**Background**

A toy brand that sells online wants a caged mini quadcopter for beginners of eight and over, flown in living rooms. Its buyers crash often, and cracked bodies and dead drives cause most returns. The hand controller and USB charging lead already exist.

**Goals**

- Fly for 0.09 h (5.4 minutes) on a charge, at a mean of 9 W or less.
- Lift at least 1.5 times its own weight on a half-empty battery.
- Hold its height when the pilot lets go of the stick, also over the edge of a table.
- Show with a light which way it points.
- Bump into walls, ceilings and lamp arms. A 12 mm rod pushed in from above or from the side must not reach a propeller.
- Survive an 850 mm drop on to a hard floor.
- Let the owner change the battery without tools, and a worn drive without soldering.

**Constraints**

- No more than 105 x 105 mm in plan and 35 mm high, ready to fly.
- No more than 35 g with its battery.
- The charging lead serves one 3.7 V lithium cell through a keyed two-pin BT2.0 connector, pitch 2 mm.
- The hand controller works at 2.4 GHz.
- Use in dry rooms only.
- 200,000 a year, at a factory cost of no more than 6 US dollars for the aircraft alone.
- The maker is a general toy factory. It has its own toolroom, presses for plastics and sheet metal, printing, sewing, ultrasonic welding and hand assembly lines. Electronics, drives, batteries, springs, foam and fasteners come from suppliers nearby.

# The design

**Lift within a palm's width**

Lift, flight time and width pull against each other, so I start with the rotors. I use four upright propellers, each on its own motor. Differences in speed do all the steering, so there are no hinges or servos to break. Rotors on one diagonal turn the same way, and the two diagonals turn against each other.

The largest rotor that fits is tempting. Two rings side by side in 105 mm could each be 52.5 mm wide. With 9 mm between ring and propeller diameters, that gives a 43.5 mm propeller, which ideally hovers on 32/43.5, or 74 %, of the power of a 32 mm one. But torque for the same thrust grows with diameter. I estimate 0.65 mN m at full throttle for 32 mm, so the larger one wants 0.88. A 6 mm coreless motor gives 0.7 at its peak. The larger rotor would need gears or heavier motors, four times over, so I take 32 mm. The shafts stand 52 mm apart across the craft and 45.4 mm along it.

The motor is a bought brushed unit, 6 x 17 mm, wound for 15,000 rpm/V and 1.1 ohm. It yields 60/(2π x 15,000) = 0.64 mN m per ampere, so 1.05 A covers the propeller. At 3.7 V it runs at (3.7 - 1.05 x 1.1) x 15,000 = 38,000 rpm, and I count on 37,000 after losses in the leads. Brushless motors would last longer, but each needs a three-phase driver where a brushed one needs a single transistor. The cost aim settles that. The motor's own bushes carry the propeller.

Flight takes about 0.57 A per motor. Thrust follows torque, so full throttle gives about 1.05/0.57 = 1.8 times the weight at 3.7 V. On a half-empty cell I estimate 1.6.

With the electronics the craft draws 2.4 A, or 8.9 W. Over 0.09 h that is 216 mAh, so I choose a 240 mAh pouch cell of 7 x 20 x 27 mm. At 25 C it gives 6 A, against a peak of 4.9 A.

**A cage that shuts over the propellers**

Open hoops would keep off walls, but a lamp arm would drop straight in. Each rotor therefore gets a grid on top. Two evenly spaced bars each way across the 39 mm opening would leave gaps of (39 - 2 x 0.8)/3 = 12.5 mm, which the 12 mm rod passes. Three bars at 10.75 mm pitch leave 9.95 mm. The blade tips run 1.6 mm in plan from the nearest catch, and the grid clears the hubs by 2 mm.

A tilted rod asks for more, because its sharp rim dips into the openings and leans on the bars. One bar, 1 mm deep and fixed at both ends, would bend 39³/(192 x 1300 x 0.067) = 3.5 mm per newton, and even all six would let the rod through the last 1 mm to the blades at 6/3.5 = 1.7 N. I make the bars 2 mm deep one way and 1.9 mm the other, which brings the weaker ones to 39³/(192 x 1300 x 0.457) = 0.52 mm per newton. Into a side window the rim dips by half the window's height, and the blade tips run 4.5 mm inside the ring's outer face. Windows 7.5 mm high would leave 0.75 mm, so mine are at most 6 mm high and leave 1.5 mm. Bars and windows together cost 0.9 g.

Four separate lids would make a propeller easy to change, but they add four pieces and four joints that can rattle loose in a parcel. I mould grids, rims and deck as one upper shell. The price is that the propellers go on before the shell.

A lower frame carries the motors, board and battery. Both are white polypropylene, injection moulded, which suits 200,000 a year and lets the catches be part of the mouldings. ABS is stiffer, but at 1.05 against 0.90 g/cm³ it would turn an estimated 12.3 g of shell and frame into 14.4 g. Walls are mostly 0.8 to 1 mm and the grid bars 0.8 mm wide, since our moulds do not reliably fill long walls and bars under 0.7 mm.

Shell and frame meet at the hoops. Four screws in the body alone would leave the far rims free to gape, so three posts on each ring also snap under bars in the hoop, with 0.7 mm of catch. The shell needs no slides in its mould, because steel reaches the barbs down through the grids. The frame needs two, for the lens hole in the nose and the battery bay, which both lie level.

**Motors and battery that come out again**

Glue would hold a motor cheaply, but a worn one would then scrap the frame. Each motor instead pushes up into a pod that is also a foot. Claws reach 0.7 mm over the can's top and take the thrust. Two barbs snap 0.45 mm under its lower rim, with 0.2 mm of end play. A 5.91 mm seat grips the 6 mm can. Slots in the pod let its fingers spring and let air to the can.

Three thin webs, 0.95 mm thick, tie each pod to its hoop. They are deep at the pod and shallow at the hoop. A fourth strut, toward the body, is hollow and carries the motor's two leads. They are 0.5 mm thick and are pressed past nibs that leave 0.55 mm, which keeps them down and away from the blades. They end in small plugs rated 2 A, against 1.2 A at most with the propeller free.

A battery built in for good could charge through an exposed connector, but a tired cell would then end the toy's life. Mine slides in from the tail, into a bay with 0.5 mm free at each side and 0.7 mm above for swelling. A tongue moulded in the floor latches behind it with a 2.6 mm barb. Treated as a plain cantilever 27 mm long and 2.6 mm thick, it strains by 1.5 x 2.6 x 2.6/27² = 1.4 % when pressed clear, which polypropylene takes. A stirrup under the tongue stops it soon after that. The battery's connector hangs behind the tail, where fingers can hold both halves.

**Board, light and height**

The flight board is FR-4, 0.8 mm thick, cut as a cross between the rings. Two screws hold it, with ledges at its ends. For height I weigh a downward range sensor against a barometer. The range sensor would jump at a table's edge, so the barometer wins. An open-cell foam pad shields it from the rotors' wash. A head light shines through a smoked polycarbonate lens in the nose. The antenna is a 31 mm wire, a quarter wave at 2.4 GHz.

The slide switch is rated 0.3 A, so it only works the gate of a master transistor. The board's power leads are pinched between two teeth under the board's tail, which keep a pull off the solder. The controller reads the current and stops all motors within 0.2 s if a propeller is blocked.

**Putting it together**

The lens is pressed into the frame first, from behind. The motors follow from below, plugs first, and their leads are laid in the struts. The board is screwed down and the motors plugged in. The propellers are pressed on with an anvil under each motor. The shell, with its foam pad, snaps down and takes four screws from below. The battery slides in last. Changing a motor reverses this: battery out, four screws out, twelve posts eased off, propeller pulled, motor unplugged and pushed down.

**Against the brief**

- Size: met, at 93.1 x 86.5 x 31 mm against 105 x 105 x 35 mm.
- Mass: met, at about 30 g by my sum of the pieces. Shell and frame at 12.3 g, motors at 7.6 g and battery at 6.3 g leave 8.8 g of the 35 g for the rest.
- Flight time and mean power: to be tested. The estimate is 8.9 W, and the full 0.09 h uses 90 % of the cell, before any loss to blunter propellers. At 10 C a cell gives less than its rating, so I need its maker's discharge curve before release.
- Lift: to be tested, estimated at 1.6 times the weight, again before that loss.
- Height hold: to be tested.
- Light in the nose: provided. How well it shows through the smoked lens is to be tested.
- 12 mm rod: met straight on, with 9.95 mm between bars. Tilted, the rod's sharp rim dips 3 to 4 mm into a cell of the grid, which leaves only about 1 mm to the blades, and 3 mm into a side window, which leaves 1.5 mm. When the craft leans on a lamp arm in flight, it does so with no more than its thrust, 1.8 x 0.030 x 9.81 = 0.53 N, and even a single bar then gives only 0.28 mm. A bump brings more. At 0.3 m/s the craft carries 0.5 x 0.030 x 0.3² = 0.0014 J, and one bar takes up only 0.5 x 1.9 N x 1 mm = 0.00095 J before the 1 mm is gone. Flying on to the end of an arm is therefore still a miss, and so is a firm push by hand: one bar alone closes the 1 mm at 1.9 N, and all six together at 12.5 N. Before release the grid must sit higher or be stiffer still. There are 4 mm of height free, but each adds about 0.6 g, or 0.2 W, and only 0.1 W is in hand, so I have to work out where weight can first come off. How far the grid then gives under a push or a bump is to be tested.
- Walls and ceilings: flat ones meet the rings and grid before the blades. Whether the cage stands repeated bumps is to be tested.
- 850 mm drop: to be tested. It brings 0.030 x 9.81 x 0.85 = 0.25 J.
- Battery without tools: met. A finger presses the tongue clear with about 3 x 1300 x 9.4 x 2.6/27³ = 4.8 N, and the plug pulls out by hand.
- Drive without soldering: the plugs allow it. The strain in a post sprung by 0.7 mm must first be worked out. Easing off the flat-faced barbs without damage is to be tested.
- Charging connector: met in type, a keyed two-pin BT2.0 at 2 mm pitch on one 3.7 V cell. I still have to ask the buyer for the lead's half, polarity and charging current. Link to the hand controller: to be tested.
- Dry rooms: met. Nothing is sealed, and nothing needs to be.
- Volume: served by moulding the shell, frame, propellers and lens. Mould cavities and assembly time for 200,000 a year aren't worked out yet.
- Cost: not costed. Bought parts, moulding and assembly have yet to be added up against 6 US dollars. Brushed motors, direct drive, moulded catches and charging outside the craft serve it.

Some weak spots stay open. The battery bay has no tool-secured cover. The buyer has yet to tell me its markets, and one that demands a cover needs an added part. The rotors are open from below, and a small finger fits through the grid, so the current cut-out matters. It acts only once a blade has struck, so before release the propellers also need blunt, rounded edges and tips, tested at full speed on a dummy finger, and for the lift and power they cost. If they still cut, finer bars above and below must keep fingers out, at a cost in lift. The shaft stretches the propeller's hub by about 5 %. If tests show that it splits, or slips once the plastic has crept, its bore or plastic must change. In the frame's mould, some thin blades shut on the pods' cores at only about 1 degree, so I have them made as hardened inserts that can be changed. The model doesn't have the higher or stiffer grid yet, nor the propellers' blunt, rounded edges and tips.

design.py (build123d, millimetres) builds the pieces and their assembly, and ends with product, the parts list, where each made piece names the folder of its shop programs. Its other words: bodies: what moves as one, the first standing still; joins: how the copies of a body hold; joints: a tree, each at 0 in the pose drawn; holds_by: the pair that keeps a setting, or hand, or load; stops: copies that meet at the end of a range; cables: drawn only; order: each copy with the way it comes from, and how far; show: about six seconds of the product at work; limbs: a latch, tab or flap that bends as part of its piece; yearly: how many are made in a year; spec: the ratings, loads, sizes and flows of such a product; drives: what moves each axis; balances: it walks, flies, swims or balances. Part 1 of 2:

FILE: design.py
"""The nose points to -y, the craft's left side to +x, and the feet stand on z = 0."""

import math
from functools import cache

from build123d import *


# Layout. Angles about a rotor are those of the rear left ring; the other three are its mirror images.
ROTOR_X, ROTOR_Y = 26, 22.7
DIAGONAL = math.degrees(math.atan2(ROTOR_Y, ROTOR_X))
INWARD = DIAGONAL + 180
CORNERS = {"front left": (1, -1), "front right": (-1, -1), "rear right": (-1, 1), "rear left": (1, 1)}
DRAFT = 0.8
SHUT_DRAFT = 3  # where steel shuts on steel
SLIDE_DRAFT = 0.5  # along the cell's bay, and in bores
WALL = 0.8
PLAY = 0.2  # between the two mouldings

# Outline that shell and frame share
RING_IN, RING_OUT = 19.5, 20.5
NOSE_Y, NOSE_R, WING_X, WING_R = 26.5, 1, 19, 2
LINK_IN, LINK_OUT, LINK_R = 29.7, 30.8, 0.4
BODY_WALL = 1
HOOP_LOW, HOOP_TOP = 17.8, 20.7
FLANGE_TOP = HOOP_LOW + WALL

# Upper shell
TOP, CROWN_R, EDGE_R = 31, 750, 0.28
DECK = 0.9
WALLS_TRUE_AT = 27  # the drafted walls have the outline's sizes at this height
RIM_HIGH, WINDOW_R = 3.8, 1.1
GRID_PITCH, BAR_SUNK, KNOT_R = 10.75, 1.05, 0.7
BAR_WIDE, BAR_HIGH, BAR_R = 0.8, 2, 0.2  # over the least wall that the mould fills
POSTS, POST_SPAN = (-63, 27, 107.5), 20
POST_GAP = POST_SPAN / 2 + 0.5
LAST_WINDOW_END = 166.5
PANEL_FROM, PANEL_TO, PANEL_Z, PANEL_RECESS = 206, 246, 23.4, 0.5
APRON_HALF = 5.4

# Catch at the foot of each post
LUG_WIDE, LUG_HIGH = 4.1, 0.9
LUG_ROOT = 5.2
HOOK_WIDE, HOOK_FACE, HOOK_Z, HOOK_CATCH, HOOK_TOP = 2.4, 18.5, 20, 0.8, 25
KEEPER_IN, KEEPER_TOP, KEEPER_NARROW, KEEPER_WIDE = 17.6, 21.2, 4.2, 9.4  # its wings are as wide as the least wall asks
POST_IN = RING_IN - 0.1  # the room that the hoop leaves for a post begins here

# Lower frame
POD_D, POD_TOP, POD_BLEND = 8.7, 18.4, 0.7
POD_SLOT, POD_SLOT_TOP, POD_NOTCHES, POD_NOTCH_Z = 2.4, 11.4, (0, 90), 16.8
CLAW_WIDE, CLAW_TOP = 1.9, 21
SPLIT_CLAW_WIDE, CLAW_CATCH = 5, 0.7
SEAT_Z, GRIP_LONG = 16.5, 2.5
BARBS, BARB_CATCH, BARB_LAND, BARB_PLAY = (-45, 135), 0.45, 0.5, 0.2
STRUTS, STRUT_THICK, STRUT_TOP, STRUT_ROOT = (-45, 45, 135), 0.95, 18.9, 11.4
DUCT_WIDE, DUCT_LOW, DUCT_FOOT_R, DUCT_KNEE_R, DUCT_BLEND = 3, 14, 7, 8.4, 0.6
DUCT_BORE, DUCT_WAIST_Z = 1.15, 8
NIBS, NIB_LONG, NIB_Z, NIB_GAP = (9.7, 13.4), 1.6, 17.85, 0.55
TIE_WIDE = 1.2
GUIDE_AT, GUIDE_SPAN, GUIDE_IN, GUIDE_TOP = 201, 7, 18.6, 21.2
BELLY_Z, KEEL_HALF, KEEL_FRONT, KEEL_BACK, KEEL_R = 5.7, 3.5, -19.2, -14.6, 0.5
BAY_HALF, BAY_FRONT, BAY_Z = 11.3, -10.7, 7.5
BAY_HIGH, BAY_END, BAY_LEAD_IN = 7.7, 23, 0.35  # a tenth over the cell's thickness, for its swelling
FLOOR_END, RAIL_IN, RAIL_TOP, BUMPER_TOP = 12, 7.3, 17, 14.8
TONGUE_HALF, TONGUE_SLIT, TONGUE_THIN, TONGUE_END = 3.2, 1, 2.2, 24
LATCH_HIGH, LATCH_LAND, LATCH_LONG, LATCH_PLAY = 2.6, 0.5, 5, 0.5
STIRRUP_Y, STIRRUP_LONG, STIRRUP_Z, STIRRUP_THICK = 18.4, 2.6, 2.3, 0.9
TAIL_GAP_END, CLAMP_Y, CLAMP_LONG, CLAMP_PINCH = 21, 23.6, 1.4, 0.1
LEDGE_Y, LEDGE_IN = 21, 4.2

# Nose lens
LENS_Z, LENS_D, LENS_RISE = 22.9, 3, 0.7
BEZEL_D, BEZEL_RISE, BEZEL_MOUTH = 5.9, 0.3, 4
LENS_FLANGE_D, LENS_FLANGE, LENS_GRIP = 4.2, 1, 0.06
BACKSTOP_X, BACKSTOP_DEEP = 1.2, 3.6

# Thread-forming screws
SCREW_D, SCREW_LONG, SCREW_HEAD_D, SCREW_HEAD_HIGH = 1.4, 7, 2.7, 1.16
PILOT_D, CLEAR_D, BOSS_D = 1.1, 1.7, 3
SHELL_SCREW_X, SHELL_SCREW_Y, BOARD_SCREW_X = 5.3, 16.5, 16

# Coreless motor
MOTOR_D, MOTOR_LONG, MOTOR_TOP = 6, 17, 19
MOTOR_GRIP = 0.09
MOTOR_CAP_D, MOTOR_CAP_HIGH = 4.9, 1.2
SHAFT_D, SHAFT_LONG, MOTOR_NOSE_D = 0.8, 6, 2.2
LEAD_D = 0.5  # AWG 30
BARB_Z = MOTOR_TOP - MOTOR_LONG - BARB_PLAY

# Propeller, from the foot of its hub. Rows: radius, leading edge y and z, trailing edge y and z, thickness.
PROP_Z, HUB_HIGH, HUB_D, NECK_D, NECK_HIGH = 21, 5.1, 4.4, 3.2, 1.6
PROP_GRIP, PROP_VENT_D = 0.04, 0.5
BLADES, BLADE_CAMBER, BLADE_EDGE = 3, 0.03, 0.25
AEROFOIL = [(0.1, 0.8), (0.35, 1), (0.8, 0.8)]  # share of the chord from the leading edge, and of the thickness there
BLADE = [(1.2, 0.9, 4.6, -1.3, 3, 0.9), (4, 1.8, 4.6, -2.9, 1.6, 0.9), (7, 2.5, 4.4, -4.6, 0.6, 0.9), (9.5, 2.7, 4.1, -5.1, 0.5, 0.9),
         (12.5, 2.6, 3.5, -3.6, 1.3, 0.9), (14.6, 2.4, 3.3, -2.1, 2.1, 0.75), (15.9, 1.6, 3.1, -1, 2.5, 0.5)]  # in mid chord as thick as the mould fills
CW_ANGLE, CCW_ANGLE = 24, 36

# Flight board and what stands on it
BOARD_Z, BOARD_THICK, BOARD_GAP = 20.2, 0.8, 0.35
BOARD_TOP = BOARD_Z + BOARD_THICK
BOARD_PILOT_END = BOARD_TOP - SCREW_LONG - 0.5
BOARD_FRONT, BOARD_BACK = -24.2, NOSE_Y - BODY_WALL - 0.3
LEAD_RISE_R, LEAD_NOTCH_D = 21.8, 2.2
SOCKET_X, SOCKET_Y, SOCKET_PITCH = 7.7, 3, 1.2  # JST ACH
SOCKET_SIZE, SOCKET_OFF, PLUG_SIZE, PLUG_GRIP = (4.2, 4.3, 1.4), 0.15, (3.1, 3.6, 1.2), 0.06
INLET_Y, INLET_PITCH, INLET_HOLE = 19.2, 4.6, 1.15  # where the power leads are soldered
SWITCH_Y, SWITCH_SIZE, SWITCH_TRAVEL, SWITCH_PEGS, SWITCH_HOLE = 23.3, (6.7, 2.6, 1.4), 1.5, 3, 0.9
LEVER_SIZE = (1.3, 4, 0.7)
ANTENNA_AT, ANTENNA_LONG, ANTENNA_D, ANTENNA_HOLE, ANTENNA_Z = (0, -19.6), 31, 0.5, 0.6, 28.5  # quarter wave at 2.4 GHz
BARO_AT, BARO_HIGH = (0, 14), 0.95
FOAM_SIZE, FOAM_R, FOAM_THICK, FOAM_SQUEEZE, FOAM_SOCKET = 5, 0.5, 4, 1.3, 4.4
FOAM_Z = BOARD_TOP + BARO_HIGH - FOAM_SQUEEZE / 2

# Cell 702025, with its protection board
CELL_THICK, CELL_WIDE, CELL_LONG, CELL_END, CELL_R, CELL_END_R = 7, 20, 25, 2, 1.2, 1
CELL_FRONT, CELL_Z = BAY_FRONT + WALL, BAY_Z + WALL
CELL_BACK = CELL_FRONT + CELL_LONG + CELL_END
LATCH_Y = CELL_BACK + LATCH_PLAY
LATCH_TURN = 6.5  # the tongue's tab meets the stirrup

# Power leads, and the BT2.0 plug and socket that hang on them behind the bay
POWER_LEAD_D = 1.3  # AWG 22
POWER_AT, POWER_PITCH, POWER_SIZE, POWER_NOSE = (0, 32, 11.5), 2, (5.4, 5.5, 3.2), (4.2, 3.6, 2)

LOW = (Align.CENTER, Align.CENTER, Align.MIN)
HIGH = (Align.CENTER, Align.CENTER, Align.MAX)
RING = Location((ROTOR_X, ROTOR_Y, 0))


def lean(height, angle=DRAFT):
    return height * math.tan(math.radians(angle))


def polar(r, angle):
    return r * math.cos(math.radians(angle)), r * math.sin(math.radians(angle))


def outline(*points):
    """A polygon. A third number rounds that corner."""
    with BuildSketch() as sketch:
        Polygon(*[p[:2] for p in points], align=None)
        for x, y, radius in (p for p in points if len(p) == 3):
            fillet(sketch.vertices().sort_by_distance((x, y))[0], radius)
    return sketch.sketch


def symmetric(*right):
    """A polygon from its half toward +x."""
    return outline(*right, *[(-x, *rest) for x, *rest in reversed(right)])


def oblong(x0, x1, y0, y1):
    return outline((x0, y0), (x1, y0), (x1, y1), (x0, y1))


def disc(d, x=0, y=0):
    with BuildSketch() as sketch:
        with Locations((x, y)):
            Circle(d / 2)
    return sketch.sketch


def sector(r0, r1, start, end):
    with BuildSketch() as sketch:
        with BuildLine():
            inner = CenterArc((0, 0), r0, start, end - start)
            outer = CenterArc((0, 0), r1, start, end - start)
            Line(inner @ 0, outer @ 0)
            Line(inner @ 1, outer @ 1)
        make_face()
    return sketch.sketch


def prism(sketch, z0, z1, angle=0, true_at=None):
    """The sketch from z0 to z1. With an angle it narrows downward (upward, if negative), and has the sketch's size at true_at, or else at z1."""
    with BuildPart() as body:
        extrude(Pos(0, 0, z0) * sketch, z1 - z0, dir=(0, 0, 1))
        if angle:
            draft([f for f in body.faces() if abs(f.normal_at().Z) < 0.01], Plane.XY.offset(z1 if true_at is None else true_at), -angle)
    return body.part


def web(profile, thick, angle=0, true_at=0):
    """An upright plate through the (x, z) points of profile, thick across y at true_at and thinner below."""
    with BuildPart() as body:
        extrude(Plane.XZ * outline(*profile), thick / 2, both=True)
        if angle:
            draft(body.faces().filter_by(Axis.Y), Plane.XY.offset(true_at), -angle)
    return body.part


def fore_and_aft(profile, thick, angle=0, true_at=0):
    """The same through (y, z) points, thick across x."""
    return Rot(0, 0, 90) * web(profile, thick, angle, true_at)


def turned(profile, start=0, end=360):
    """The (r, z) points of profile, revolved about z."""
    with BuildPart() as body:
        revolve(Rot(0, 0, start) * Plane.XZ.location * outline(*profile), Axis.Z, end - start)
    return body.part


def both_sides(shape):
    with BuildPart() as pair:
        add(shape)
        mirror(about=Plane.YZ)
    return pair.part


def all_corners(shape):
    with BuildPart() as four:
        add(both_sides(shape))
        mirror(about=Plane.XZ)
    return four.part


@cache
def crown(drop):
    """All that lies more than drop under the gently domed top."""
    with BuildPart() as body:
        with Locations(Location((0, 0, TOP - drop - CROWN_R), (0, 90, 0))):
            Sphere(CROWN_R)
        Box(6 * ROTOR_X, 6 * ROTOR_Y, TOP + 1, align=LOW, mode=Mode.INTERSECT)
    return body.part


def crown_z(x, y):
    return TOP - (x * x + y * y) / (2 * CROWN_R)


def panels(inset):
    """The middle of each body wall stands back a little from the ring."""
    more = math.degrees(inset / RING_IN) * 0.8
    with BuildSketch() as sketch:
        add(RING * sector(RING_IN - 1, RING_IN + PANEL_RECESS + inset, PANEL_FROM - more, PANEL_TO + more))
        mirror(about=Plane.YZ)
        mirror(about=Plane.XZ)
    return sketch.sketch


@cache
def cage_outline():
    """Four rings, the waisted deck between them, and the links that join the rings along the sides."""
    with BuildSketch() as sketch:
        Rectangle(2 * WING_X, 2 * NOSE_Y)
        Rectangle(2 * LINK_OUT, ROTOR_Y)
        with GridLocations(2 * ROTOR_X, 2 * ROTOR_Y, 2, 2):
            Circle(RING_OUT)
            Circle(RING_IN, mode=Mode.SUBTRACT)
        with GridLocations(LINK_IN + WING_X, 0, 2, 1):
            Rectangle(LINK_IN - WING_X, ROTOR_Y, mode=Mode.SUBTRACT)
        for x, radius in ((WING_X, WING_R), (LINK_IN, LINK_R), (LINK_OUT, LINK_R)):
            fillet([v for v in sketch.vertices() if abs(abs(v.X) - x) < 0.01], radius)
        fillet([v for v in sketch.vertices() if abs(abs(v.Y) - NOSE_Y) < 0.01], NOSE_R)
        add(panels(0), mode=Mode.SUBTRACT)
    return sketch.sketch


def body_outline(inset):
    """The cross between the rings, inset from its outer faces."""
    with BuildSketch() as sketch:
        Rectangle(2 * (WING_X - inset), 2 * (NOSE_Y - inset))
        with GridLocations(2 * ROTOR_X, 2 * ROTOR_Y, 2, 2):
            Circle(RING_IN + inset, mode=Mode.SUBTRACT)
        fillet(sketch.vertices().group_by(lambda v: round(abs(v.X), 2))[-1], WING_R - inset)
        add(panels(inset), mode=Mode.SUBTRACT)
    return sketch.sketch


def bar(reach, y, high):
    """A rounded bar along x, from one side of reach to the other: an arc that follows the dome."""
    span = (reach & oblong(-3 * ROTOR_X, 3 * ROTOR_X, y - 0.01, y + 0.01)).bounding_box()
    pivot = Axis((0, 0, TOP - CROWN_R), (0, 1, 0))
    with BuildSketch(Plane.YZ) as section:
        with Locations((y, crown_z(0, y) - BAR_SUNK)):
            RectangleRounded(BAR_WIDE, high, BAR_R)
    with BuildPart() as arc:
        revolve(section.sketch.rotate(pivot, math.degrees(span.min.X / CROWN_R)), pivot, math.degrees(span.size.X / CROWN_R))
    return arc.part


def knot(x, y):
    """The four blends where two bars cross."""
    reach = BAR_WIDE / 2 + KNOT_R - 0.1
    with BuildSketch() as star:
        Rectangle(2 * reach - 0.1, 2 * reach - 0.1)
        with GridLocations(2 * reach, 2 * reach, 2, 2):
            Circle(KNOT_R, mode=Mode.SUBTRACT)
    dome = Plane((x, y, crown_z(x, y) - BAR_SUNK), z_dir=(x, y, CROWN_R), x_dir=(CROWN_R, 0, -x))
    return dome.location * Rot(0, 0, DIAGONAL) * prism(star.sketch, BAR_R / 2 - BAR_HIGH / 2 + 0.05, BAR_HIGH / 2 - BAR_R / 2 - 0.05)


def grid():
    """Three bars each way, laid along the craft's diagonal. They end in rim, wing and link."""
    middle = (RING_IN + RING_OUT) / 2
    reach = disc(2 * middle) + sector(RING_IN, middle + PANEL_RECESS, PANEL_FROM - 2, PANEL_TO + 2) + oblong(WING_X - 0.5 - ROTOR_X, (LINK_IN + LINK_OUT) / 2 - ROTOR_X, 0.1 - ROTOR_Y, -RING_IN + 2)
    with BuildPart() as lattice:
        for angle, high in ((DIAGONAL, BAR_HIGH), (DIAGONAL + 90, BAR_HIGH - 0.1)):
            across = (Rot(0, 0, -angle) * RING).position.Y
            add([Rot(0, 0, angle) * bar(Rot(0, 0, -angle) * RING * reach, across + k * GRID_PITCH, high) for k in (-1, 0, 1)])
        crossings = [(RING * Rot(0, 0, DIAGONAL) * place).position for place in GridLocations(GRID_PITCH, GRID_PITCH, 3, 3).local_locations]
        add([knot(p.X, p.Y) for p in crossings])
    return lattice.part


def window(start, end):
    """The opening between two posts. Its head follows the dome."""
    head = Plane((0, 0, crown_z(ROTOR_X, ROTOR_Y) - RING_OUT**2 / (2 * CROWN_R) - RIM_HIGH), z_dir=(ROTOR_X, ROTOR_Y, CROWN_R))
    with BuildPart() as opening:
        add(prism(sector(RING_IN - 0.3, RING_OUT + 0.3, start, end), HOOP_LOW - 1, TOP, -DRAFT, HOOP_TOP))
        split(bisect_by=head, keep=Keep.BOTTOM)
        fillet(opening.faces().sort_by(Axis.Z)[-1].edges().filter_by(GeomType.LINE), WINDOW_R)
    return opening.part


def hook():
    """A rib down the inside of a post, with a barb that snaps under the hoop's keeper."""
    tip, foot, head, back, rib = HOOK_FACE - HOOK_CATCH, HOOP_LOW + LUG_HIGH + PLAY, TOP - 2.5, RING_IN + 0.4, RING_IN - 0.25
    profile = [(back, foot), (back, head), (rib + lean(head - HOOK_TOP), head), (rib, HOOK_TOP + 0.6), (HOOK_FACE + lean(HOOK_TOP - HOOK_Z), HOOK_TOP), (HOOK_FACE, HOOK_Z), (tip, HOOK_Z), (tip, HOOK_Z - 0.3),
               (HOOK_FACE + 0.1, foot)]
    return web(profile, HOOK_WIDE, SHUT_DRAFT, HOOK_Z)


def lug_outline(grow=0):
    """The lug under a post widens toward its root, behind the post's face."""
    root, face = LUG_ROOT / 2 + grow, LUG_WIDE / 2 + grow
    half = [(KEEPER_IN + WALL, root), (RING_IN, root), (RING_OUT - 0.3, face), (RING_OUT + 1, face)]
    return outline(*[(x, -y) for x, y in half], *reversed(half))


def bezel_outline(grow=0):
    """The round-headed tab that carries the lens, in x and z."""
    r = BEZEL_D / 2 + grow
    foot = r + lean(LENS_Z - HOOP_LOW + grow)
    with BuildSketch() as sketch:
        with BuildLine():
            head = CenterArc((0, LENS_Z), r, DRAFT, 180 - 2 * DRAFT)
            Polyline(head @ 1, (-foot, HOOP_LOW - grow), (foot, HOOP_LOW - grow), head @ 0)
        make_face()
    return sketch.sketch


def quarter():
    """The rear left quarter of the plan."""
    return oblong(0, ROTOR_X + RING_OUT + 1, 0, ROTOR_Y + RING_OUT + 1)


def at_posts(shape):
    return [RING * Rot(0, 0, angle) * shape for angle in POSTS]


def pilot(depth):
    """A screw's hole, countersunk and tapered for its core pin. It has its size halfway along the thread."""
    r, half = PILOT_D / 2, SCREW_LONG / 3
    return turned([(0, 0), (r + 0.3, 0), (r + lean(half - 0.3, SLIDE_DRAFT), -0.3), (r - lean(depth - half, SLIDE_DRAFT), -depth), (0, -depth)])


def shell_quarter():
    half = POST_SPAN / 2
    starts, ends = [a + half for a in POSTS], [a - half for a in POSTS[1:]] + [LAST_WINDOW_END]
    side = RING.position + Vector(polar(RING_OUT + 1, POSTS[0] - half))
    with BuildPart() as shell:
        add(prism(cage_outline(), HOOP_LOW, TOP + 1, DRAFT, WALLS_TRUE_AT) & prism(quarter(), 0, TOP + 1))
        add(crown(0), mode=Mode.INTERSECT)
        fillet([e for e in shell.faces().filter_by(GeomType.SPHERE).sort_by(SortBy.AREA)[-1].edges() if min(e.center().X, e.center().Y) > 0.01], EDGE_R)
        add([RING * window(start, end) for start, end in zip(starts, ends)], mode=Mode.SUBTRACT)
        add(at_posts(prism(lug_outline(PLAY), HOOP_LOW - 1, HOOP_LOW + LUG_HIGH + PLAY)), mode=Mode.SUBTRACT)
        # body walls and links stand on the frame; only the aprons of nose and tail reach down to its underside
        add(prism(outline((0, 0), (side.X, 0), (side.X, side.Y), (ROTOR_X, ROTOR_Y), (APRON_HALF + 2, NOSE_Y + 1), (APRON_HALF, NOSE_Y + 1), (APRON_HALF, NOSE_Y - 2), (0, NOSE_Y - 2)), HOOP_LOW - 1, HOOP_TOP),
            mode=Mode.SUBTRACT)
        add(RING * prism(sector(RING_IN, RING_OUT + 1, PANEL_FROM + 0.6, PANEL_TO - 0.6), HOOP_LOW, PANEL_Z, -SHUT_DRAFT), mode=Mode.SUBTRACT)
        add(prism(body_outline(BODY_WALL), HOOP_LOW - 1, TOP, -DRAFT, WALLS_TRUE_AT) & crown(DECK), mode=Mode.SUBTRACT)
        add([grid(), *at_posts(hook())])
        add(prism(disc(BOSS_D, SHELL_SCREW_X, SHELL_SCREW_Y), HOOP_TOP, TOP - DECK + 0.2, DRAFT, HOOP_TOP))
        add(prism(ledge(), BOARD_TOP + PLAY, TOP - DECK, DRAFT, BOARD_TOP))  # keeps the board's end down
        add(Location((SHELL_SCREW_X, SHELL_SCREW_Y, HOOP_TOP), (180, 0, 0)) * pilot(TOP - DECK - 0.2 - HOOP_TOP), mode=Mode.SUBTRACT)  # it cores the boss to the deck
    return shell.part


def ledge():
    return oblong(LEDGE_IN, ROTOR_X - RING_IN - 0.5, LEDGE_Y - WALL / 2, LEDGE_Y + WALL / 2)


def lens_backstop():
    """Two ribs behind the lens's flange take a knock on the nose. The light passes between them."""
    wall, front = BODY_WALL / 2 - NOSE_Y, BODY_WALL + LENS_FLANGE + PLAY - NOSE_Y
    low, tie, top, back = LENS_Z - 0.5, LENS_Z + BEZEL_D / 2 + 0.5, TOP - DECK, front + BACKSTOP_DEEP
    profile = [(wall, tie), (front, tie), (front + lean(tie - low), low + 0.6), (front + 0.6, low), (front + 1.6, low), (back, tie), (back + lean(top - tie), top), (wall, top)]
    return both_sides(Pos(BACKSTOP_X, 0) * fore_and_aft(profile, WALL, DRAFT, low))


def foam_socket():
    """It grips the foam, and its cross presses the foam on to the barometer's lid."""
    top, stop = TOP - DECK + 0.2, FOAM_Z + FOAM_THICK - FOAM_SQUEEZE / 2
    with BuildSketch() as ring:
        RectangleRounded(FOAM_SOCKET + 2 * WALL, FOAM_SOCKET + 2 * WALL, FOAM_R + WALL)
        RectangleRounded(FOAM_SOCKET, FOAM_SOCKET, FOAM_R, mode=Mode.SUBTRACT)
    with BuildSketch() as cross:
        with PolarLocations(0, 2, angular_range=180):
            Rectangle(FOAM_SOCKET + WALL, WALL)
    with BuildPart() as socket, Locations(BARO_AT):
        add([prism(ring.sketch, stop - 2, top, DRAFT, stop), prism(cross.sketch, stop, top, DRAFT, stop)])
    return socket.part


@cache
def make_upper_shell():
    notch = (LEVER_SIZE[0] + SWITCH_TRAVEL) / 2 + BOARD_GAP + 0.1
    with BuildPart() as shell:
        add(all_corners(shell_quarter()))
        add([foam_socket(), lens_backstop()])
        extrude(Plane.XZ.offset(NOSE_Y - 2) * bezel_outline(PLAY), 3, dir=(0, -1, 0), mode=Mode.SUBTRACT)
        add(prism(oblong(-notch, notch, NOSE_Y - 2, NOSE_Y + 1), HOOP_LOW - 1, BOARD_TOP + SWITCH_SIZE[2] + 0.1, -SHUT_DRAFT), mode=Mode.SUBTRACT)  # for the switch's lever and the power leads
    return shell.part


def pod_slot(top=POD_SLOT_TOP):
    """One of the four openings in a pod, open toward the foot. They leave four fingers that spring."""
    return web([(MOTOR_D / 4, -1), (POD_D / 2 + 1, -1), (POD_D / 2 + 1, top), (MOTOR_D / 4, top)], POD_SLOT, -DRAFT, POD_SLOT_TOP / 2)


def pod_notch():
    return prism(oblong(MOTOR_D / 3, POD_D / 2 + 0.5, -POD_SLOT / 2, POD_SLOT / 2), POD_NOTCH_Z, CLAW_TOP + 1, SHUT_DRAFT, POD_NOTCH_Z)


def pod_bore():
    """The motor goes in from below: through a mouth and a taper into a straight seat, up to the claws."""
    r = (MOTOR_D - MOTOR_GRIP) / 2
    foot = r + lean(SEAT_Z, SLIDE_DRAFT)
    return turned([(0, -1), (foot + 0.25, -1), (foot + 0.25, 0), (foot, 0.4), (r, SEAT_Z), (r, MOTOR_TOP), (0, MOTOR_TOP)])


def claw(angle, wide):
    """It reaches over the can's top, and takes the thrust."""
    tip, back, span = MOTOR_D / 2 - CLAW_CATCH, POD_D / 2 - 0.05, math.degrees(wide / POD_D)
    return turned([(tip, POD_TOP - 0.1), (back, POD_TOP - 0.1), (back - 0.05, CLAW_TOP, 0.6), (tip + 1, CLAW_TOP, 0.4), (tip, MOTOR_TOP + WALL)], angle - span, angle + span)


def barb():
    """On a finger's foot: a ramp, a ledge that snaps under the can's rim, and a pad that grips the can."""
    tip, r, back, top = MOTOR_D / 2 - BARB_CATCH, (MOTOR_D - MOTOR_GRIP) / 2, MOTOR_D / 2 + 0.5, BARB_Z + GRIP_LONG
    return turned([(back - 0.1, 0), (back, 0), (back, top + 0.5), (r, top), (r, BARB_Z), (tip, BARB_Z), (tip, BARB_Z - BARB_LAND)], -40, 40)


def barb_way(low=BARB_Z + GRIP_LONG + 0.3):
    """The groove up the bore through which a barb's ledge is moulded."""
    top, r = CLAW_TOP + 1, MOTOR_D / 2 + 0.1
    blade = web([(MOTOR_D / 3, low), (POD_D, low), (POD_D, top), (MOTOR_D / 3 - lean(top - low, SHUT_DRAFT), top)], POD_SLOT, SHUT_DRAFT / 2, BARB_Z)
    return blade & turned([(0, 0), (r, 0), (r + lean(top, SLIDE_DRAFT), top), (0, top)], -90, 90)


def strut_blend():
    """Where a strut meets the pod."""
    side, r = STRUT_THICK / 2 + POD_BLEND - 0.15, POD_D / 2 + POD_BLEND - 0.15
    x = math.sqrt(r * r - side * side)
    with BuildSketch() as sketch:
        add(outline((x - 1.2, 0.25 - side), (x - 0.1, -0.3), (x - 0.1, 0.3), (x - 1.2, side - 0.25)))
        with GridLocations(0, 2 * side, 1, 2), Locations((x, 0)):
            Circle(POD_BLEND, mode=Mode.SUBTRACT)
    return prism(sketch.sketch, STRUT_ROOT + 0.3, POD_TOP, DRAFT)


def lead_well():
    """The way of a motor's leads out under the can, open to the ground."""
    end = DUCT_FOOT_R - WALL - 0.1
    return web([(0, -1), (end, -1), (end - lean(DUCT_WAIST_Z + 1), DUCT_WAIST_Z), (1.5, DUCT_WAIST_Z)], DUCT_BORE, -DRAFT, DUCT_WAIST_Z)


def lead_way():
    """Their way on, open to the sky: up beside the pod, along the inner strut and in through the body's wall."""
    floor, end, top = DUCT_LOW + WALL, DUCT_FOOT_R - WALL - 0.1 - lean(DUCT_WAIST_Z + 1), PANEL_Z + 1
    return web([(1.5, DUCT_WAIST_Z), (end, DUCT_WAIST_Z), (DUCT_KNEE_R - WALL, floor), (RING_IN - 3, floor), (RING_IN - 0.6, FLANGE_TOP), (RING_OUT + 0.8, FLANGE_TOP), (RING_OUT + 0.8, top), (1.5, top)],
               DUCT_BORE, DRAFT, DUCT_WAIST_Z)


def nib_window(r):
    """The opening in the lead way's floor through which the underside of a nib is moulded."""
    half, low = NIB_LONG / 2 + 0.2, DUCT_LOW - 1
    foot = half + lean(NIB_Z - low, SHUT_DRAFT)
    return web([(r - foot, low), (r + foot, low), (r + half, NIB_Z), (r - half, NIB_Z)], DUCT_BORE + 0.35, -DRAFT, NIB_Z)


def nibs():
    """One from each wall of the lead way. The leads are pressed down past their sloping tops, and stay under them, clear of the blades."""
    tip, root = NIB_GAP - DUCT_BORE / 2 - lean(NIB_Z - DUCT_WAIST_Z), DUCT_WIDE / 2 - 0.3
    nib = fore_and_aft([(tip, NIB_Z), (root, NIB_Z), (root, FLANGE_TOP), (tip + LEAD_D, FLANGE_TOP), (tip, NIB_Z + 0.3)], NIB_LONG)
    return [Pos(r, 0) * Rot(0, 0, turn) * nib for r, turn in zip(NIBS, (0, 180))]


def keeper_window():
    return prism(oblong(KEEPER_IN - 0.3, KEEPER_IN + WALL + 0.1, -HOOK_WIDE / 2 - 0.2, HOOK_WIDE / 2 + 0.2), HOOP_LOW - 1, HOOK_Z + PLAY, -SHUT_DRAFT)


def post_gap():
    return sector(POST_IN, RING_OUT + 1, -POST_GAP, POST_GAP)


def keeper():
    """The hoop steps in behind a post: two cheeks, which carry a bar for its barb and a lug that lies in the notch of its foot. Their wings stay under the hoop's top."""
    narrow, wide, channel = KEEPER_NARROW / 2, KEEPER_WIDE / 2, HOOK_WIDE / 2 + 0.3
    plan = outline((KEEPER_IN, -narrow), (KEEPER_IN + 1.3, -wide), (RING_IN, -wide), (RING_IN, wide), (KEEPER_IN + 1.3, wide), (KEEPER_IN, narrow))
    with BuildPart() as step:
        add(prism(plan, HOOP_LOW, HOOP_TOP - 0.3, -DRAFT, HOOK_Z))
        add(prism(plan & oblong(KEEPER_IN, RING_IN, -channel - 1, channel + 1), HOOP_LOW, KEEPER_TOP, -DRAFT, HOOK_Z))
        add(prism(post_gap() + oblong(KEEPER_IN + WALL, RING_OUT, -channel, channel), HOOP_LOW, KEEPER_TOP), mode=Mode.SUBTRACT)
        add(prism(disc(2 * RING_OUT) & lug_outline(), HOOP_LOW, HOOP_LOW + LUG_HIGH))
        add(keeper_window(), mode=Mode.SUBTRACT)
    return step.part


def motor_carrier():
    """A pod with its three struts and the hollow inner strut, about the rotor's axis."""
    reach = RING_IN + 0.4
    with BuildPart() as carrier:
        add(prism(disc(POD_D), 0, POD_TOP, DRAFT))
        chamfer(carrier.edges().sort_by(Axis.Z)[0], 0.25)
        for angle in STRUTS:
            add(Rot(0, 0, angle) * web([(MOTOR_D / 2, STRUT_ROOT - 0.4), (RING_IN, HOOP_LOW + 0.1), (reach, HOOP_LOW + 0.1), (reach, STRUT_TOP), (MOTOR_D / 2, STRUT_TOP)], STRUT_THICK, DRAFT, STRUT_TOP))
            add([Rot(0, 0, angle) * strut_blend(), claw(angle, CLAW_WIDE)])
        add(claw(INWARD, SPLIT_CLAW_WIDE))
        add(Rot(0, 0, INWARD) * web([(2, 0), (DUCT_FOOT_R, 0, DUCT_BLEND), (DUCT_KNEE_R, DUCT_LOW, DUCT_BLEND), (RING_OUT + 1.2, DUCT_LOW), (RING_OUT + 1.2, HOOP_LOW + 0.4), (RING_OUT, HOOP_LOW + 0.4),
                                     (RING_OUT, FLANGE_TOP), (2, FLANGE_TOP)], DUCT_WIDE, DRAFT, DUCT_LOW))
        add(pod_bore(), mode=Mode.SUBTRACT)
        for angle in BARBS:
            add(Rot(0, 0, angle) * barb())
            add(Rot(0, 0, angle) * barb_way(), mode=Mode.SUBTRACT)
        add(Rot(0, 0, INWARD) * lead_well(), mode=Mode.SUBTRACT)
        with PolarLocations(0, 4):
            add(pod_slot(), mode=Mode.SUBTRACT)
        add([Rot(0, 0, angle) * pod_notch() for angle in POD_NOTCHES], mode=Mode.SUBTRACT)
    return carrier.part


def flare(y):
    """The bay opens toward the tail by this much on every side."""
    return lean(y - CELL_FRONT, SLIDE_DRAFT)


def over_chin(rise=0):
    """All above the belly's underside, which climbs from the keel to the bay's floor."""
    under = [(KEEL_FRONT - 1, BELLY_Z), (KEEL_BACK, BELLY_Z), (BAY_FRONT, BAY_Z - flare(BAY_FRONT)), (BAY_END + 1, BAY_Z - flare(BAY_END + 1))]
    return fore_and_aft([*[(y, z + rise) for y, z in under], (BAY_END + 1, HOOP_TOP), (KEEL_FRONT - 1, HOOP_TOP)], 2 * WING_X)


def belly_outline():
    return symmetric((KEEL_HALF, KEEL_FRONT, KEEL_R), (KEEL_HALF, KEEL_BACK), (BAY_HALF, BAY_FRONT), (BAY_HALF + flare(BAY_END), BAY_END))


def belly():
    """The keel, and the bay behind it. In the rings the bay ends at the top of its rails."""
    under_guide = RING * sector(GUIDE_IN - 0.1, RING_IN + 0.2, GUIDE_AT - GUIDE_SPAN - 2, GUIDE_AT + GUIDE_SPAN / 2 + 0.3)
    under_flange = body_outline(-0.1) + under_guide + under_guide.mirror(Plane.YZ)
    with BuildPart() as block:
        add(prism(belly_outline(), BELLY_Z, HOOP_LOW, DRAFT, BELLY_Z))
        add(over_chin() + prism(oblong(-KEEL_HALF, KEEL_HALF, KEEL_FRONT, CELL_FRONT), BELLY_Z, CELL_Z, DRAFT, BELLY_Z), mode=Mode.INTERSECT)
        add(prism(under_flange, RAIL_TOP, HOOP_TOP, -DRAFT, HOOP_LOW) + prism(disc(4 * ROTOR_X), 0, RAIL_TOP), mode=Mode.INTERSECT)
    return block.part


def chin_rooms():
    """The keel's hollow, and a pocket at each side of it. They leave a flat wall for the cell's front, which the keel's sides brace."""
    inner, outer, front = KEEL_HALF - WALL, RAIL_IN - 0.3, BAY_FRONT - 0.1
    slope = (BAY_FRONT - KEEL_BACK) / (BAY_HALF - KEEL_HALF)
    cheek = [(x, KEEL_BACK + slope * (x - KEEL_HALF) + WALL * math.hypot(1, slope)) for x in (KEEL_HALF + 0.2, outer)]
    pocket = prism(outline(*cheek, (outer, front), (KEEL_HALF + 0.2, front)), BELLY_Z, BUMPER_TOP, DRAFT, CELL_Z) & over_chin(WALL + 0.1)
    keel = prism(oblong(-inner, inner, KEEL_FRONT + WALL, front), BELLY_Z + WALL, HOOP_TOP, DRAFT, BELLY_Z + WALL)
    over = prism(symmetric((inner, cheek[0][1]), *cheek, (outer, CELL_FRONT)), BUMPER_TOP, HOOP_TOP, DRAFT, CELL_Z)
    return [keel, *both_sides(pocket).solids(), over]


def bay_room():
    """The cell's room: smooth from its mouth, which is chamfered all round, to the flat wall at its front."""
    half, throat = BAY_HALF - WALL, BAY_END - 1.2
    rows = [(CELL_FRONT, 0), (throat, flare(throat)), *[(y, flare(y) + BAY_LEAD_IN) for y in (BAY_END, BAY_END + 1)]]
    roof = [(CELL_FRONT - lean(BAY_HIGH, SLIDE_DRAFT), CELL_Z + BAY_HIGH), *[(y, CELL_Z + BAY_HIGH + more) for y, more in rows[1:]]]
    plan = symmetric((half + flare(BAY_FRONT), BAY_FRONT), *[(half + more, y) for y, more in rows[1:]])
    return fore_and_aft([*[(y, CELL_Z - more) for y, more in rows], *reversed(roof)], 2 * WING_X) & prism(plan, 0, HOOP_TOP)


def bay_openings():
    """Above, between and over the rails. Below, a slit at each side of the tongue, which widens under the rear screws."""
    half, slit = BAY_HALF - WALL, TONGUE_HALF + TONGUE_SLIT
    over_rails = prism(body_outline(BODY_WALL + 0.1) & oblong(-half, half, CELL_FRONT, FLOOR_END), RAIL_TOP, HOOP_TOP, DRAFT)
    between = prism(oblong(-RAIL_IN, RAIL_IN, CELL_FRONT - WALL / 2, FLOOR_END), BUMPER_TOP, HOOP_TOP, DRAFT, BUMPER_TOP)
    rear = prism(oblong(-RAIL_IN, RAIL_IN, FLOOR_END - 0.2, BAY_END + 1), BELLY_Z, HOOP_LOW, -DRAFT, BELLY_Z)
    slits = prism(symmetric((slit, CELL_FRONT + 0.5, 0.45), (slit, FLOOR_END + 1)), BELLY_Z - 1, CELL_Z + 1)
    tail = prism(oblong(-TONGUE_HALF - 0.55, TONGUE_HALF + 0.55, FLOOR_END - 1, TAIL_GAP_END), RAIL_TOP, HOOP_TOP)
    return [over_rails, between, rear, slits, tail]


def stirrup_room(end):
    """The tongue's room over the stirrup, and on out through the tail."""
    start = STIRRUP_Y - 0.1
    section = symmetric((RAIL_IN, -HOOP_LOW), (RAIL_IN, flare(STIRRUP_Y) - BAY_Z), (TONGUE_HALF + 0.6, -STIRRUP_Z))
    return Rot(-90, 0, 0) * prism(section, start, end, SLIDE_DRAFT, start)


def stirrup():
    """It ties the rails under the bay's mouth, and stops the tongue just after the barb has cleared the cell."""
    low, top = STIRRUP_Z - STIRRUP_THICK, BAY_Z
    section = symmetric((RAIL_IN + 1.4, -top), (TONGUE_HALF + 1, -low))
    sides = prism(oblong(-BAY_HALF, BAY_HALF, STIRRUP_Y, STIRRUP_Y + STIRRUP_LONG), low, top, DRAFT)
    return (Rot(-90, 0, 0) * prism(section, STIRRUP_Y, BAY_END) & sides) - stirrup_room(BAY_END)


def tongue():
    """The keel runs on as a tapered spring, with a barb that latches behind the whole pack, and a tab to press it down by."""
    def floor(y, rise=0):
        return y, CELL_Z - flare(y) + rise

    profile = [(BAY_FRONT, BELLY_Z), (CELL_FRONT, BELLY_Z), floor(LATCH_Y, -TONGUE_THIN), floor(TONGUE_END, 0.2 - TONGUE_THIN), floor(TONGUE_END, -0.2), floor(LATCH_Y + LATCH_LONG, -0.1),
               floor(LATCH_Y + LATCH_LAND, LATCH_HIGH), floor(LATCH_Y, LATCH_HIGH), floor(LATCH_Y), floor(CELL_FRONT), (BAY_FRONT, CELL_Z)]
    plan = symmetric((TONGUE_HALF, BAY_FRONT), (TONGUE_HALF, STIRRUP_Y - 0.1), (TONGUE_HALF - 0.1, TONGUE_END))
    with BuildPart() as spring:
        add(fore_and_aft(profile, 2 * BAY_HALF))
        for angle in (DRAFT, -DRAFT):
            add(prism(plan, BELLY_Z - 1, RAIL_TOP, angle, BAY_Z + WALL / 2), mode=Mode.INTERSECT)
        add(prism(symmetric((1, LATCH_Y + 1.4), (1.2, TONGUE_END)), floor(LATCH_Y)[1], RAIL_TOP), mode=Mode.SUBTRACT)  # cores the barb
    return spring.part


def lead_clamp():
    """Two teeth under the board's tail pinch the power leads, and keep a pull off their solder joints."""
    face = POWER_LEAD_D - CLAMP_PINCH / 2
    tooth = [(face, FLANGE_TOP - 0.1), (face + 1, FLANGE_TOP - 0.1), (face + 1, BOARD_Z), (face + 0.35, BOARD_Z), (face, BOARD_Z - 0.45)]
    return both_sides(Pos(0, CLAMP_Y + CLAMP_LONG / 2) * web(tooth, CLAMP_LONG))


def lens_hole():
    """Along the lens's axis, from the back of its tab."""
    depth = BODY_WALL + BEZEL_RISE
    return turned([(0, 0), (LENS_D / 2, 0), (LENS_D / 2, depth - 0.3), (BEZEL_MOUTH / 2, depth), (0, depth)])


LENS_SEAT = Location((0, BODY_WALL - NOSE_Y, LENS_Z), (90, 0, 0))


def frame_quarter():
    """A hoop with its keepers, its motor carrier, and its share of the flange under the board."""
    panel, foot, back = RING_IN + PANEL_RECESS + 0.05, GUIDE_IN, RING_IN + 0.2
    guide = [(foot, HOOP_LOW), (back, HOOP_LOW), (back, HOOP_TOP - 0.6), (RING_IN - 0.35, GUIDE_TOP), (foot + lean(GUIDE_TOP - HOOP_LOW), GUIDE_TOP)]
    with BuildPart() as frame:
        add(prism(cage_outline(), HOOP_LOW, HOOP_TOP, -DRAFT) & prism(quarter(), 0, TOP))
        fillet([e for e in frame.faces().sort_by(Axis.Z)[-1].edges() if min(e.center().X, e.center().Y) > 0.01], EDGE_R)
        add(prism(body_outline(BODY_WALL - 0.1), FLANGE_TOP, HOOP_TOP, DRAFT), mode=Mode.SUBTRACT)
        add(at_posts(prism(post_gap(), HOOP_LOW, HOOP_TOP)), mode=Mode.SUBTRACT)
        add(prism(oblong(0, APRON_HALF + PLAY, NOSE_Y - BODY_WALL - PLAY / 2, NOSE_Y + 1), HOOP_LOW, HOOP_TOP), mode=Mode.SUBTRACT)
        add(prism(oblong(WING_X - 0.5, LINK_IN + 0.5, 0, TIE_WIDE / 2), HOOP_LOW, STRUT_TOP))
        add(RING * prism(sector(panel, panel + WALL, PANEL_FROM + 1, PANEL_TO - 1), HOOP_TOP - 0.5, PANEL_Z - PLAY, -DRAFT, HOOP_TOP))
        add(RING * turned(guide, GUIDE_AT - GUIDE_SPAN / 2, GUIDE_AT + GUIDE_SPAN / 2))  # leads the shell's wall on to the frame
        add(prism(disc(BOSS_D, SHELL_SCREW_X, SHELL_SCREW_Y), HOOP_LOW, HOOP_TOP))
        add(prism(ledge(), HOOP_LOW, BOARD_Z))
        add([*at_posts(keeper()), RING * motor_carrier()])
        add([RING * Rot(0, 0, INWARD) * cut for cut in (lead_way(), *map(nib_window, NIBS))], mode=Mode.SUBTRACT)
        add([RING * Rot(0, 0, INWARD) * nib for nib in nibs()])
    return frame.part


def board_post():
    low = BOARD_PILOT_END - WALL
    return Pos(BOARD_SCREW_X, 0) * turned([(0, low), (BOSS_D / 2 - lean(HOOP_LOW - low), low), (BOSS_D / 2, HOOP_LOW), (BOSS_D / 2, BOARD_Z), (0, BOARD_Z)])


def lens_tab():
    with BuildPart() as tab:
        extrude(Plane.XZ.offset(NOSE_Y - BODY_WALL) * bezel_outline(), BODY_WALL, dir=(0, -1, 0))
        draft(tab.faces().sort_by(Axis.Y)[-1], Plane.XY.offset(LENS_Z - LENS_FLANGE_D / 2), DRAFT)
        extrude(Plane.XZ.offset(NOSE_Y) * disc(BEZEL_D, 0, LENS_Z), BEZEL_RISE, dir=(0, -1, 0))
        add(prism(oblong(-BEZEL_D / 2, BEZEL_D / 2, BODY_WALL / 2 - NOSE_Y, 2 * BODY_WALL - NOSE_Y), HOOP_LOW, FLANGE_TOP))
        add(LENS_SEAT * lens_hole(), mode=Mode.SUBTRACT)
    return tab.part


@cache
def make_lower_frame():
    with BuildPart() as frame:
        add([all_corners(frame_quarter()), belly()])
        add([*chin_rooms(), bay_room(), *bay_openings()], mode=Mode.SUBTRACT)
        add([stirrup(), tongue(), lead_clamp(), both_sides(board_post())])
        add(lens_tab())
        with Locations((0, 0, BOARD_Z)), GridLocations(2 * BOARD_SCREW_X, 0, 2, 1):
            add(pilot(BOARD_Z - BOARD_PILOT_END), mode=Mode.SUBTRACT)
        with Locations((0, 0, HOOP_TOP)), GridLocations(2 * SHELL_SCREW_X, 2 * SHELL_SCREW_Y, 2, 2):
            Hole(CLEAR_D / 2, HOOP_TOP - HOOP_LOW + 0.1)
    return frame.part


def blade_section(x, lead_y, lead_z, trail_y, trail_z, thick):
    """A thin cambered aerofoil, which runs out to fine edges."""
    lead, trail = Vector(x, lead_y, lead_z), Vector(x, trail_y, trail_z)
    chord, edge = lead - trail, Vector(0, 0, BLADE_EDGE / 2)
    camber, half = Vector(0, -chord.Z, chord.Y) * BLADE_CAMBER, Vector(0, 0, thick / 2 * chord.length / chord.Y)
    stations = [(lead - chord * s + camber * (4 * s * (1 - s)), half * full) for s, full in AEROFOIL]
    with BuildLine() as line:
        Spline(lead + edge, *[p + rise for p, rise in stations], trail + edge)
        Line(trail + edge, trail - edge)
        Spline(trail - edge, *[p - rise for p, rise in reversed(stations)], lead - edge)
        Line(lead - edge, lead + edge)
    return Face(line.wire())


@cache
def make_propeller_ccw():
    with BuildPart() as blade:
        loft([blade_section(*row) for row in BLADE])
    bore, vent, stop = (SHAFT_D - PROP_GRIP) / 2, PROP_VENT_D / 2, MOTOR_TOP + SHAFT_LONG - PROP_Z
    with BuildPart() as propeller:
        with PolarLocations(0, BLADES):
            add(blade.part)
        add(turned([(0, 0), (NECK_D / 2, 0), (NECK_D / 2, NECK_HIGH - 0.5), (HUB_D / 2, NECK_HIGH), (HUB_D / 2, HUB_HIGH - 0.15), (HUB_D / 2 - 0.15, HUB_HIGH), (0, HUB_HIGH)], 60, 420))
        add(turned([(0, 0), (bore + 0.3, 0), (bore, 0.3), (bore, stop), (vent, stop), (vent, HUB_HIGH), (0, HUB_HIGH)]), mode=Mode.SUBTRACT)  # the shaft's end stops on the step
    return propeller.part


@cache
def make_propeller_cw():
    with BuildPart() as propeller:
        add(mirror(make_propeller_ccw(), Plane.XZ, mode=Mode.PRIVATE))
    return propeller.part


def make_nose_lens():
    r, neck = (LENS_D + LENS_GRIP) / 2, BODY_WALL
    with BuildPart() as lens:
        with BuildSketch(Plane.XZ):
            with BuildLine():
                Polyline((0, neck + LENS_RISE), (0, -LENS_FLANGE), (LENS_FLANGE_D / 2, -LENS_FLANGE), (LENS_FLANGE_D / 2, 0), (r, 0), (r, neck))
                TangentArc((0, neck + LENS_RISE), (r, neck), tangent=(1, 0))
            make_face()
        revolve(axis=Axis.Z)
    return lens.part


def board_outline():
    """A cross that clears the rings, the screw bosses and the motors' leads."""
    x, y = polar(LEAD_RISE_R, INWARD)
    with BuildSketch() as sketch:
        add(oblong(-WING_X + BODY_WALL + 0.25, WING_X - BODY_WALL - 0.25, BOARD_FRONT, BOARD_BACK))
        with GridLocations(2 * ROTOR_X, 2 * ROTOR_Y, 2, 2):
            Circle(RING_IN + PANEL_RECESS + BODY_WALL - 0.1 + BOARD_GAP, mode=Mode.SUBTRACT)
        fillet(sketch.vertices(), 1)
        with GridLocations(2 * SHELL_SCREW_X, 2 * SHELL_SCREW_Y, 2, 2):
            Circle(BOSS_D / 2 + BOARD_GAP, mode=Mode.SUBTRACT)
        with GridLocations(2 * (ROTOR_X + x), 2 * (ROTOR_Y + y), 2, 2):
            Circle(LEAD_NOTCH_D / 2 + 0.2, mode=Mode.SUBTRACT)
        fillet([v for v in sketch.vertices() if abs(v.X) < WING_X - 4 and abs(v.Y) < SHELL_SCREW_Y + BOSS_D], 0.4)
    return sketch.sketch


def socket_place(sx, sy):
    """A motor's socket, with the side that the leads leave toward that motor."""
    return Location((sx * SOCKET_X, sy * SOCKET_Y, BOARD_TOP), (0, 0, 0 if sy > 0 else 180))


def make_flight_board():
    with BuildPart() as board:
        extrude(board_outline(), BOARD_THICK)
        with GridLocations(2 * BOARD_SCREW_X, 0, 2, 1):
            Hole(CLEAR_D / 2)
        with Locations((0, INLET_Y)), GridLocations(INLET_PITCH, 0, 2, 1):
            Hole(INLET_HOLE / 2)
        with Locations((0, SWITCH_Y)), GridLocations(SWITCH_PEGS, 0, 2, 1):
            Hole(SWITCH_HOLE / 2)
        with Locations(ANTENNA_AT):
            Hole(ANTENNA_HOLE / 2)
    return board.part


def make_barometer_foam():
    with BuildPart() as pad:
        with BuildSketch():
            RectangleRounded(FOAM_SIZE, FOAM_SIZE, FOAM_R)
        extrude(amount=FOAM_THICK)
    return pad.part


def make_motor_can():
    with BuildPart() as can:
        Cylinder(MOTOR_D / 2, MOTOR_LONG, align=HIGH)
        fillet(can.edges().group_by(Axis.Z)[-1], 0.4)
        Cylinder(MOTOR_NOSE_D / 2, 0.5, align=LOW)  # front bush of sintered bronze
        with Locations((0, 0, -MOTOR_LONG)):
            Cylinder(MOTOR_CAP_D / 2, MOTOR_CAP_HIGH, align=HIGH)  # brush cap
        with PolarLocations(MOTOR_D * 0.3, 3, 90):
            Hole(0.35, 0.6)
        with Locations((0, 0, 0.5)):
            Hole(SHAFT_D / 2 + 0.03, MOTOR_LONG - 1.5)
    return can.part


def make_motor_shaft():
    with BuildPart() as shaft:
        with Locations((0, 0, SHAFT_LONG)):
            Cylinder(SHAFT_D / 2, SHAFT_LONG + MOTOR_LONG - 2.05, align=HIGH)
        chamfer(shaft.edges().group_by(Axis.Z)[-1], 0.1)
    return shaft.part


def make_motor_socket():
    """It lies flat on the board. The plug is pressed into it from above, and the leads leave toward +y."""
    with BuildPart() as socket:
        with Locations((0, SOCKET_OFF)):
            Box(*SOCKET_SIZE, align=LOW)
        add(make_motor_plug(grip=0), mode=Mode.SUBTRACT)
    return socket.part


def make_motor_plug(grip=PLUG_GRIP):
    with BuildPart() as plug:
        with Locations((0, SOCKET_OFF + (SOCKET_SIZE[1] - PLUG_SIZE[1]) / 2, SOCKET_SIZE[2])):
            Box(PLUG_SIZE[0] + grip, *PLUG_SIZE[1:], align=HIGH)
        with Locations((0, -SOCKET_OFF - 0.5, SOCKET_SIZE[2])):
            Box(SOCKET_SIZE[0], 0.8, 0.5, align=HIGH)  # keys
    return plug.part


def power_housing(size, start):
    """A BT2.0 housing along y. Two cut corners key it."""
    half, high = size[0] / 2, size[2] / 2
    with BuildPart() as housing:
        extrude(Plane.XZ.offset(-start) * symmetric((half, -high), (half, high - 0.7), (half - 0.7, high)), size[1], dir=(0, 1, 0))
    return housing.part

def make_battery_socket():
    """The craft's half, from the middle of its mouth, which faces -y."""
    with BuildPart() as socket:
        add(power_housing(POWER_SIZE, 0))
        add(power_housing(POWER_NOSE, 0), mode=Mode.SUBTRACT)
        with Locations((0, POWER_SIZE[1] / 2)), GridLocations(POWER_SIZE[0], 1.4, 2, 3):
            Cylinder(0.3, POWER_SIZE[2], mode=Mode.SUBTRACT)  # grip
    return socket.part


def make_battery_plug():
    """The cell's half, from the middle of its shoulder."""
    with BuildPart() as plug:
        add([power_housing(POWER_SIZE, -POWER_SIZE[1]), power_housing((POWER_NOSE[0] + PLUG_GRIP, POWER_NOSE[1] - 0.2, POWER_NOSE[2]), 0)])
        with Locations((0, -POWER_SIZE[1] / 2)), GridLocations(POWER_SIZE[0], 1.4, 2, 3):
            Cylinder(0.3, POWER_SIZE[2], mode=Mode.SUBTRACT)  # grip
    return plug.part


def make_switch_body():
    with BuildPart() as body:
        Box(*SWITCH_SIZE, align=LOW)
        with Locations((0, SWITCH_SIZE[1] / 2, SWITCH_SIZE[2] / 2)):
            Box(LEVER_SIZE[0] + SWITCH_TRAVEL, 0.7, LEVER_SIZE[2] + 0.06, align=(Align.CENTER, Align.MAX, Align.CENTER), mode=Mode.SUBTRACT)
        with GridLocations(SWITCH_PEGS, 0, 2, 1):
            Cylinder(SWITCH_HOLE / 2 - 0.07, 0.5, align=HIGH)
    return body.part


def make_switch_lever():
    with BuildPart() as lever:
        with Locations((SWITCH_TRAVEL / 2, SWITCH_SIZE[1] / 2 - 0.67, SWITCH_SIZE[2] / 2)):
            Box(LEVER_SIZE[0], LEVER_SIZE[1] + 0.67, LEVER_SIZE[2], align=(Align.CENTER, Align.MIN, Align.CENTER))
    return lever.part


def make_antenna():
    """It rises from the board's underside, and runs aft under the deck."""
    rise = ANTENNA_Z - BOARD_Z
    with BuildPart() as wire:
        with BuildLine() as path:
            FilletPolyline((0, 0, -0.4), (0, 0, rise), (0, ANTENNA_LONG - rise + 1.5, rise), radius=2)
        with BuildSketch(Plane.XY.offset(-0.4)):
            Circle(ANTENNA_D / 2)
        sweep(path=path.line)
    return wire.part


def make_cell():
    with BuildPart() as cell:
        Box(CELL_WIDE, CELL_LONG, CELL_THICK, align=(Align.CENTER, Align.MIN, Align.MIN))
        fillet(cell.edges().filter_by(Axis.Y), CELL_R)
        fillet(cell.faces().sort_by(Axis.Y)[0].edges(), CELL_END_R)
    return cell.part


def make_cell_protection():
    """It is folded on to the cell's end, and taped flush with it."""
    with BuildPart() as end:
        with Locations((0, CELL_LONG)):
            Box(CELL_WIDE, CELL_END, CELL_THICK, align=(Align.CENTER, Align.MIN, Align.MIN))
        fillet(end.edges().filter_by(Axis.Y), CELL_R)
        fillet(end.faces().sort_by(Axis.Y)[-1].edges(), CELL_END_R)
    return end.part


def make_screw():
    with BuildPart() as screw:
        r, head = SCREW_D / 2, SCREW_HEAD_D / 2
        add(turned([(0, -SCREW_LONG), (0.15, -SCREW_LONG), (r, 1.12 - SCREW_LONG), (r, 0), (head, 0), (head, 0.67), (0.95, SCREW_HEAD_HIGH), (0, SCREW_HEAD_HIGH)]))
        with Locations((0, 0, SCREW_HEAD_HIGH)), PolarLocations(0, 2, angular_range=180):
            Box(1.5, 0.35, 0.6, align=HIGH, mode=Mode.SUBTRACT)
    return screw.part


def rotor_place(corner, z, angle=0):
    sx, sy = CORNERS[corner]
    return Location((sx * ROTOR_X, sy * ROTOR_Y, z), (0, 0, angle))


CW, CCW = ("front left", "rear right"), ("front right", "rear left")
CELL_SEAT = Location((0, CELL_FRONT, CELL_Z), (-SLIDE_DRAFT, 0, 0))

if __name__ == "__main__":
    can, shaft, screw, motor_socket, motor_plug = make_motor_can(), make_motor_shaft(), make_screw(), make_motor_socket(), make_motor_plug()
    assembly = Compound(children=[
        Location() * make_lower_frame(),  # Lower frame-1
        Location() * make_upper_shell(),  # Upper shell-1
        LENS_SEAT * make_nose_lens(),  # Nose lens-1
        *[rotor_place(c, MOTOR_TOP) * can for c in CW],  # Motor can CW
        *[rotor_place(c, MOTOR_TOP) * shaft for c in CW],  # Motor shaft CW
        *[rotor_place(c, PROP_Z, CW_ANGLE) * make_propeller_cw() for c in CW],  # Propeller CW
        *[rotor_place(c, MOTOR_TOP) * can for c in CCW],  # Motor can CCW
        *[rotor_place(c, MOTOR_TOP) * shaft for c in CCW],  # Motor shaft CCW
        *[rotor_place(c, PROP_Z, CCW_ANGLE) * make_propeller_ccw() for c in CCW],  # Propeller CCW
        Location((0, 0, BOARD_Z)) * make_flight_board(),  # Flight board-1
        *[socket_place(*s) * motor_socket for s in CORNERS.values()],  # Motor socket
        *[socket_place(*s) * motor_plug for s in CORNERS.values()],  # Motor plug
        Location((0, SWITCH_Y, BOARD_TOP)) * make_switch_body(),  # Slide switch-1
        Location((0, SWITCH_Y, BOARD_TOP)) * make_switch_lever(),  # Slide switch lever-1
        Location((*ANTENNA_AT, BOARD_Z)) * make_antenna(),  # Antenna-1
        Location((*BARO_AT, FOAM_Z)) * make_barometer_foam(),  # Barometer foam-1
        CELL_SEAT * make_cell(),  # Battery cell-1
        CELL_SEAT * make_cell_protection(),  # Battery protection board-1
        Location(POWER_AT) * make_battery_plug(),  # Battery plug-1
        Location(POWER_AT) * make_battery_socket(),  # Battery socket-1
        *[Location((sx * BOARD_SCREW_X, 0, BOARD_TOP)) * screw for sx in (1, -1)],  # Board screw
        *[Location((sx * SHELL_SCREW_X, sy * SHELL_SCREW_Y, HOOP_LOW), (180, 0, 0)) * screw for sx, sy in CORNERS.values()],  # Shell screw
    ])


def rotor(corner):
    """The copies of one rotor: can, shaft, propeller."""
    hand, n = ("CW", CW.index(corner) + 1) if corner in CW else ("CCW", CCW.index(corner) + 1)
    return f"Motor can {hand}-{n}", f"Motor shaft {hand}-{n}", f"Propeller {hand}-{n}"
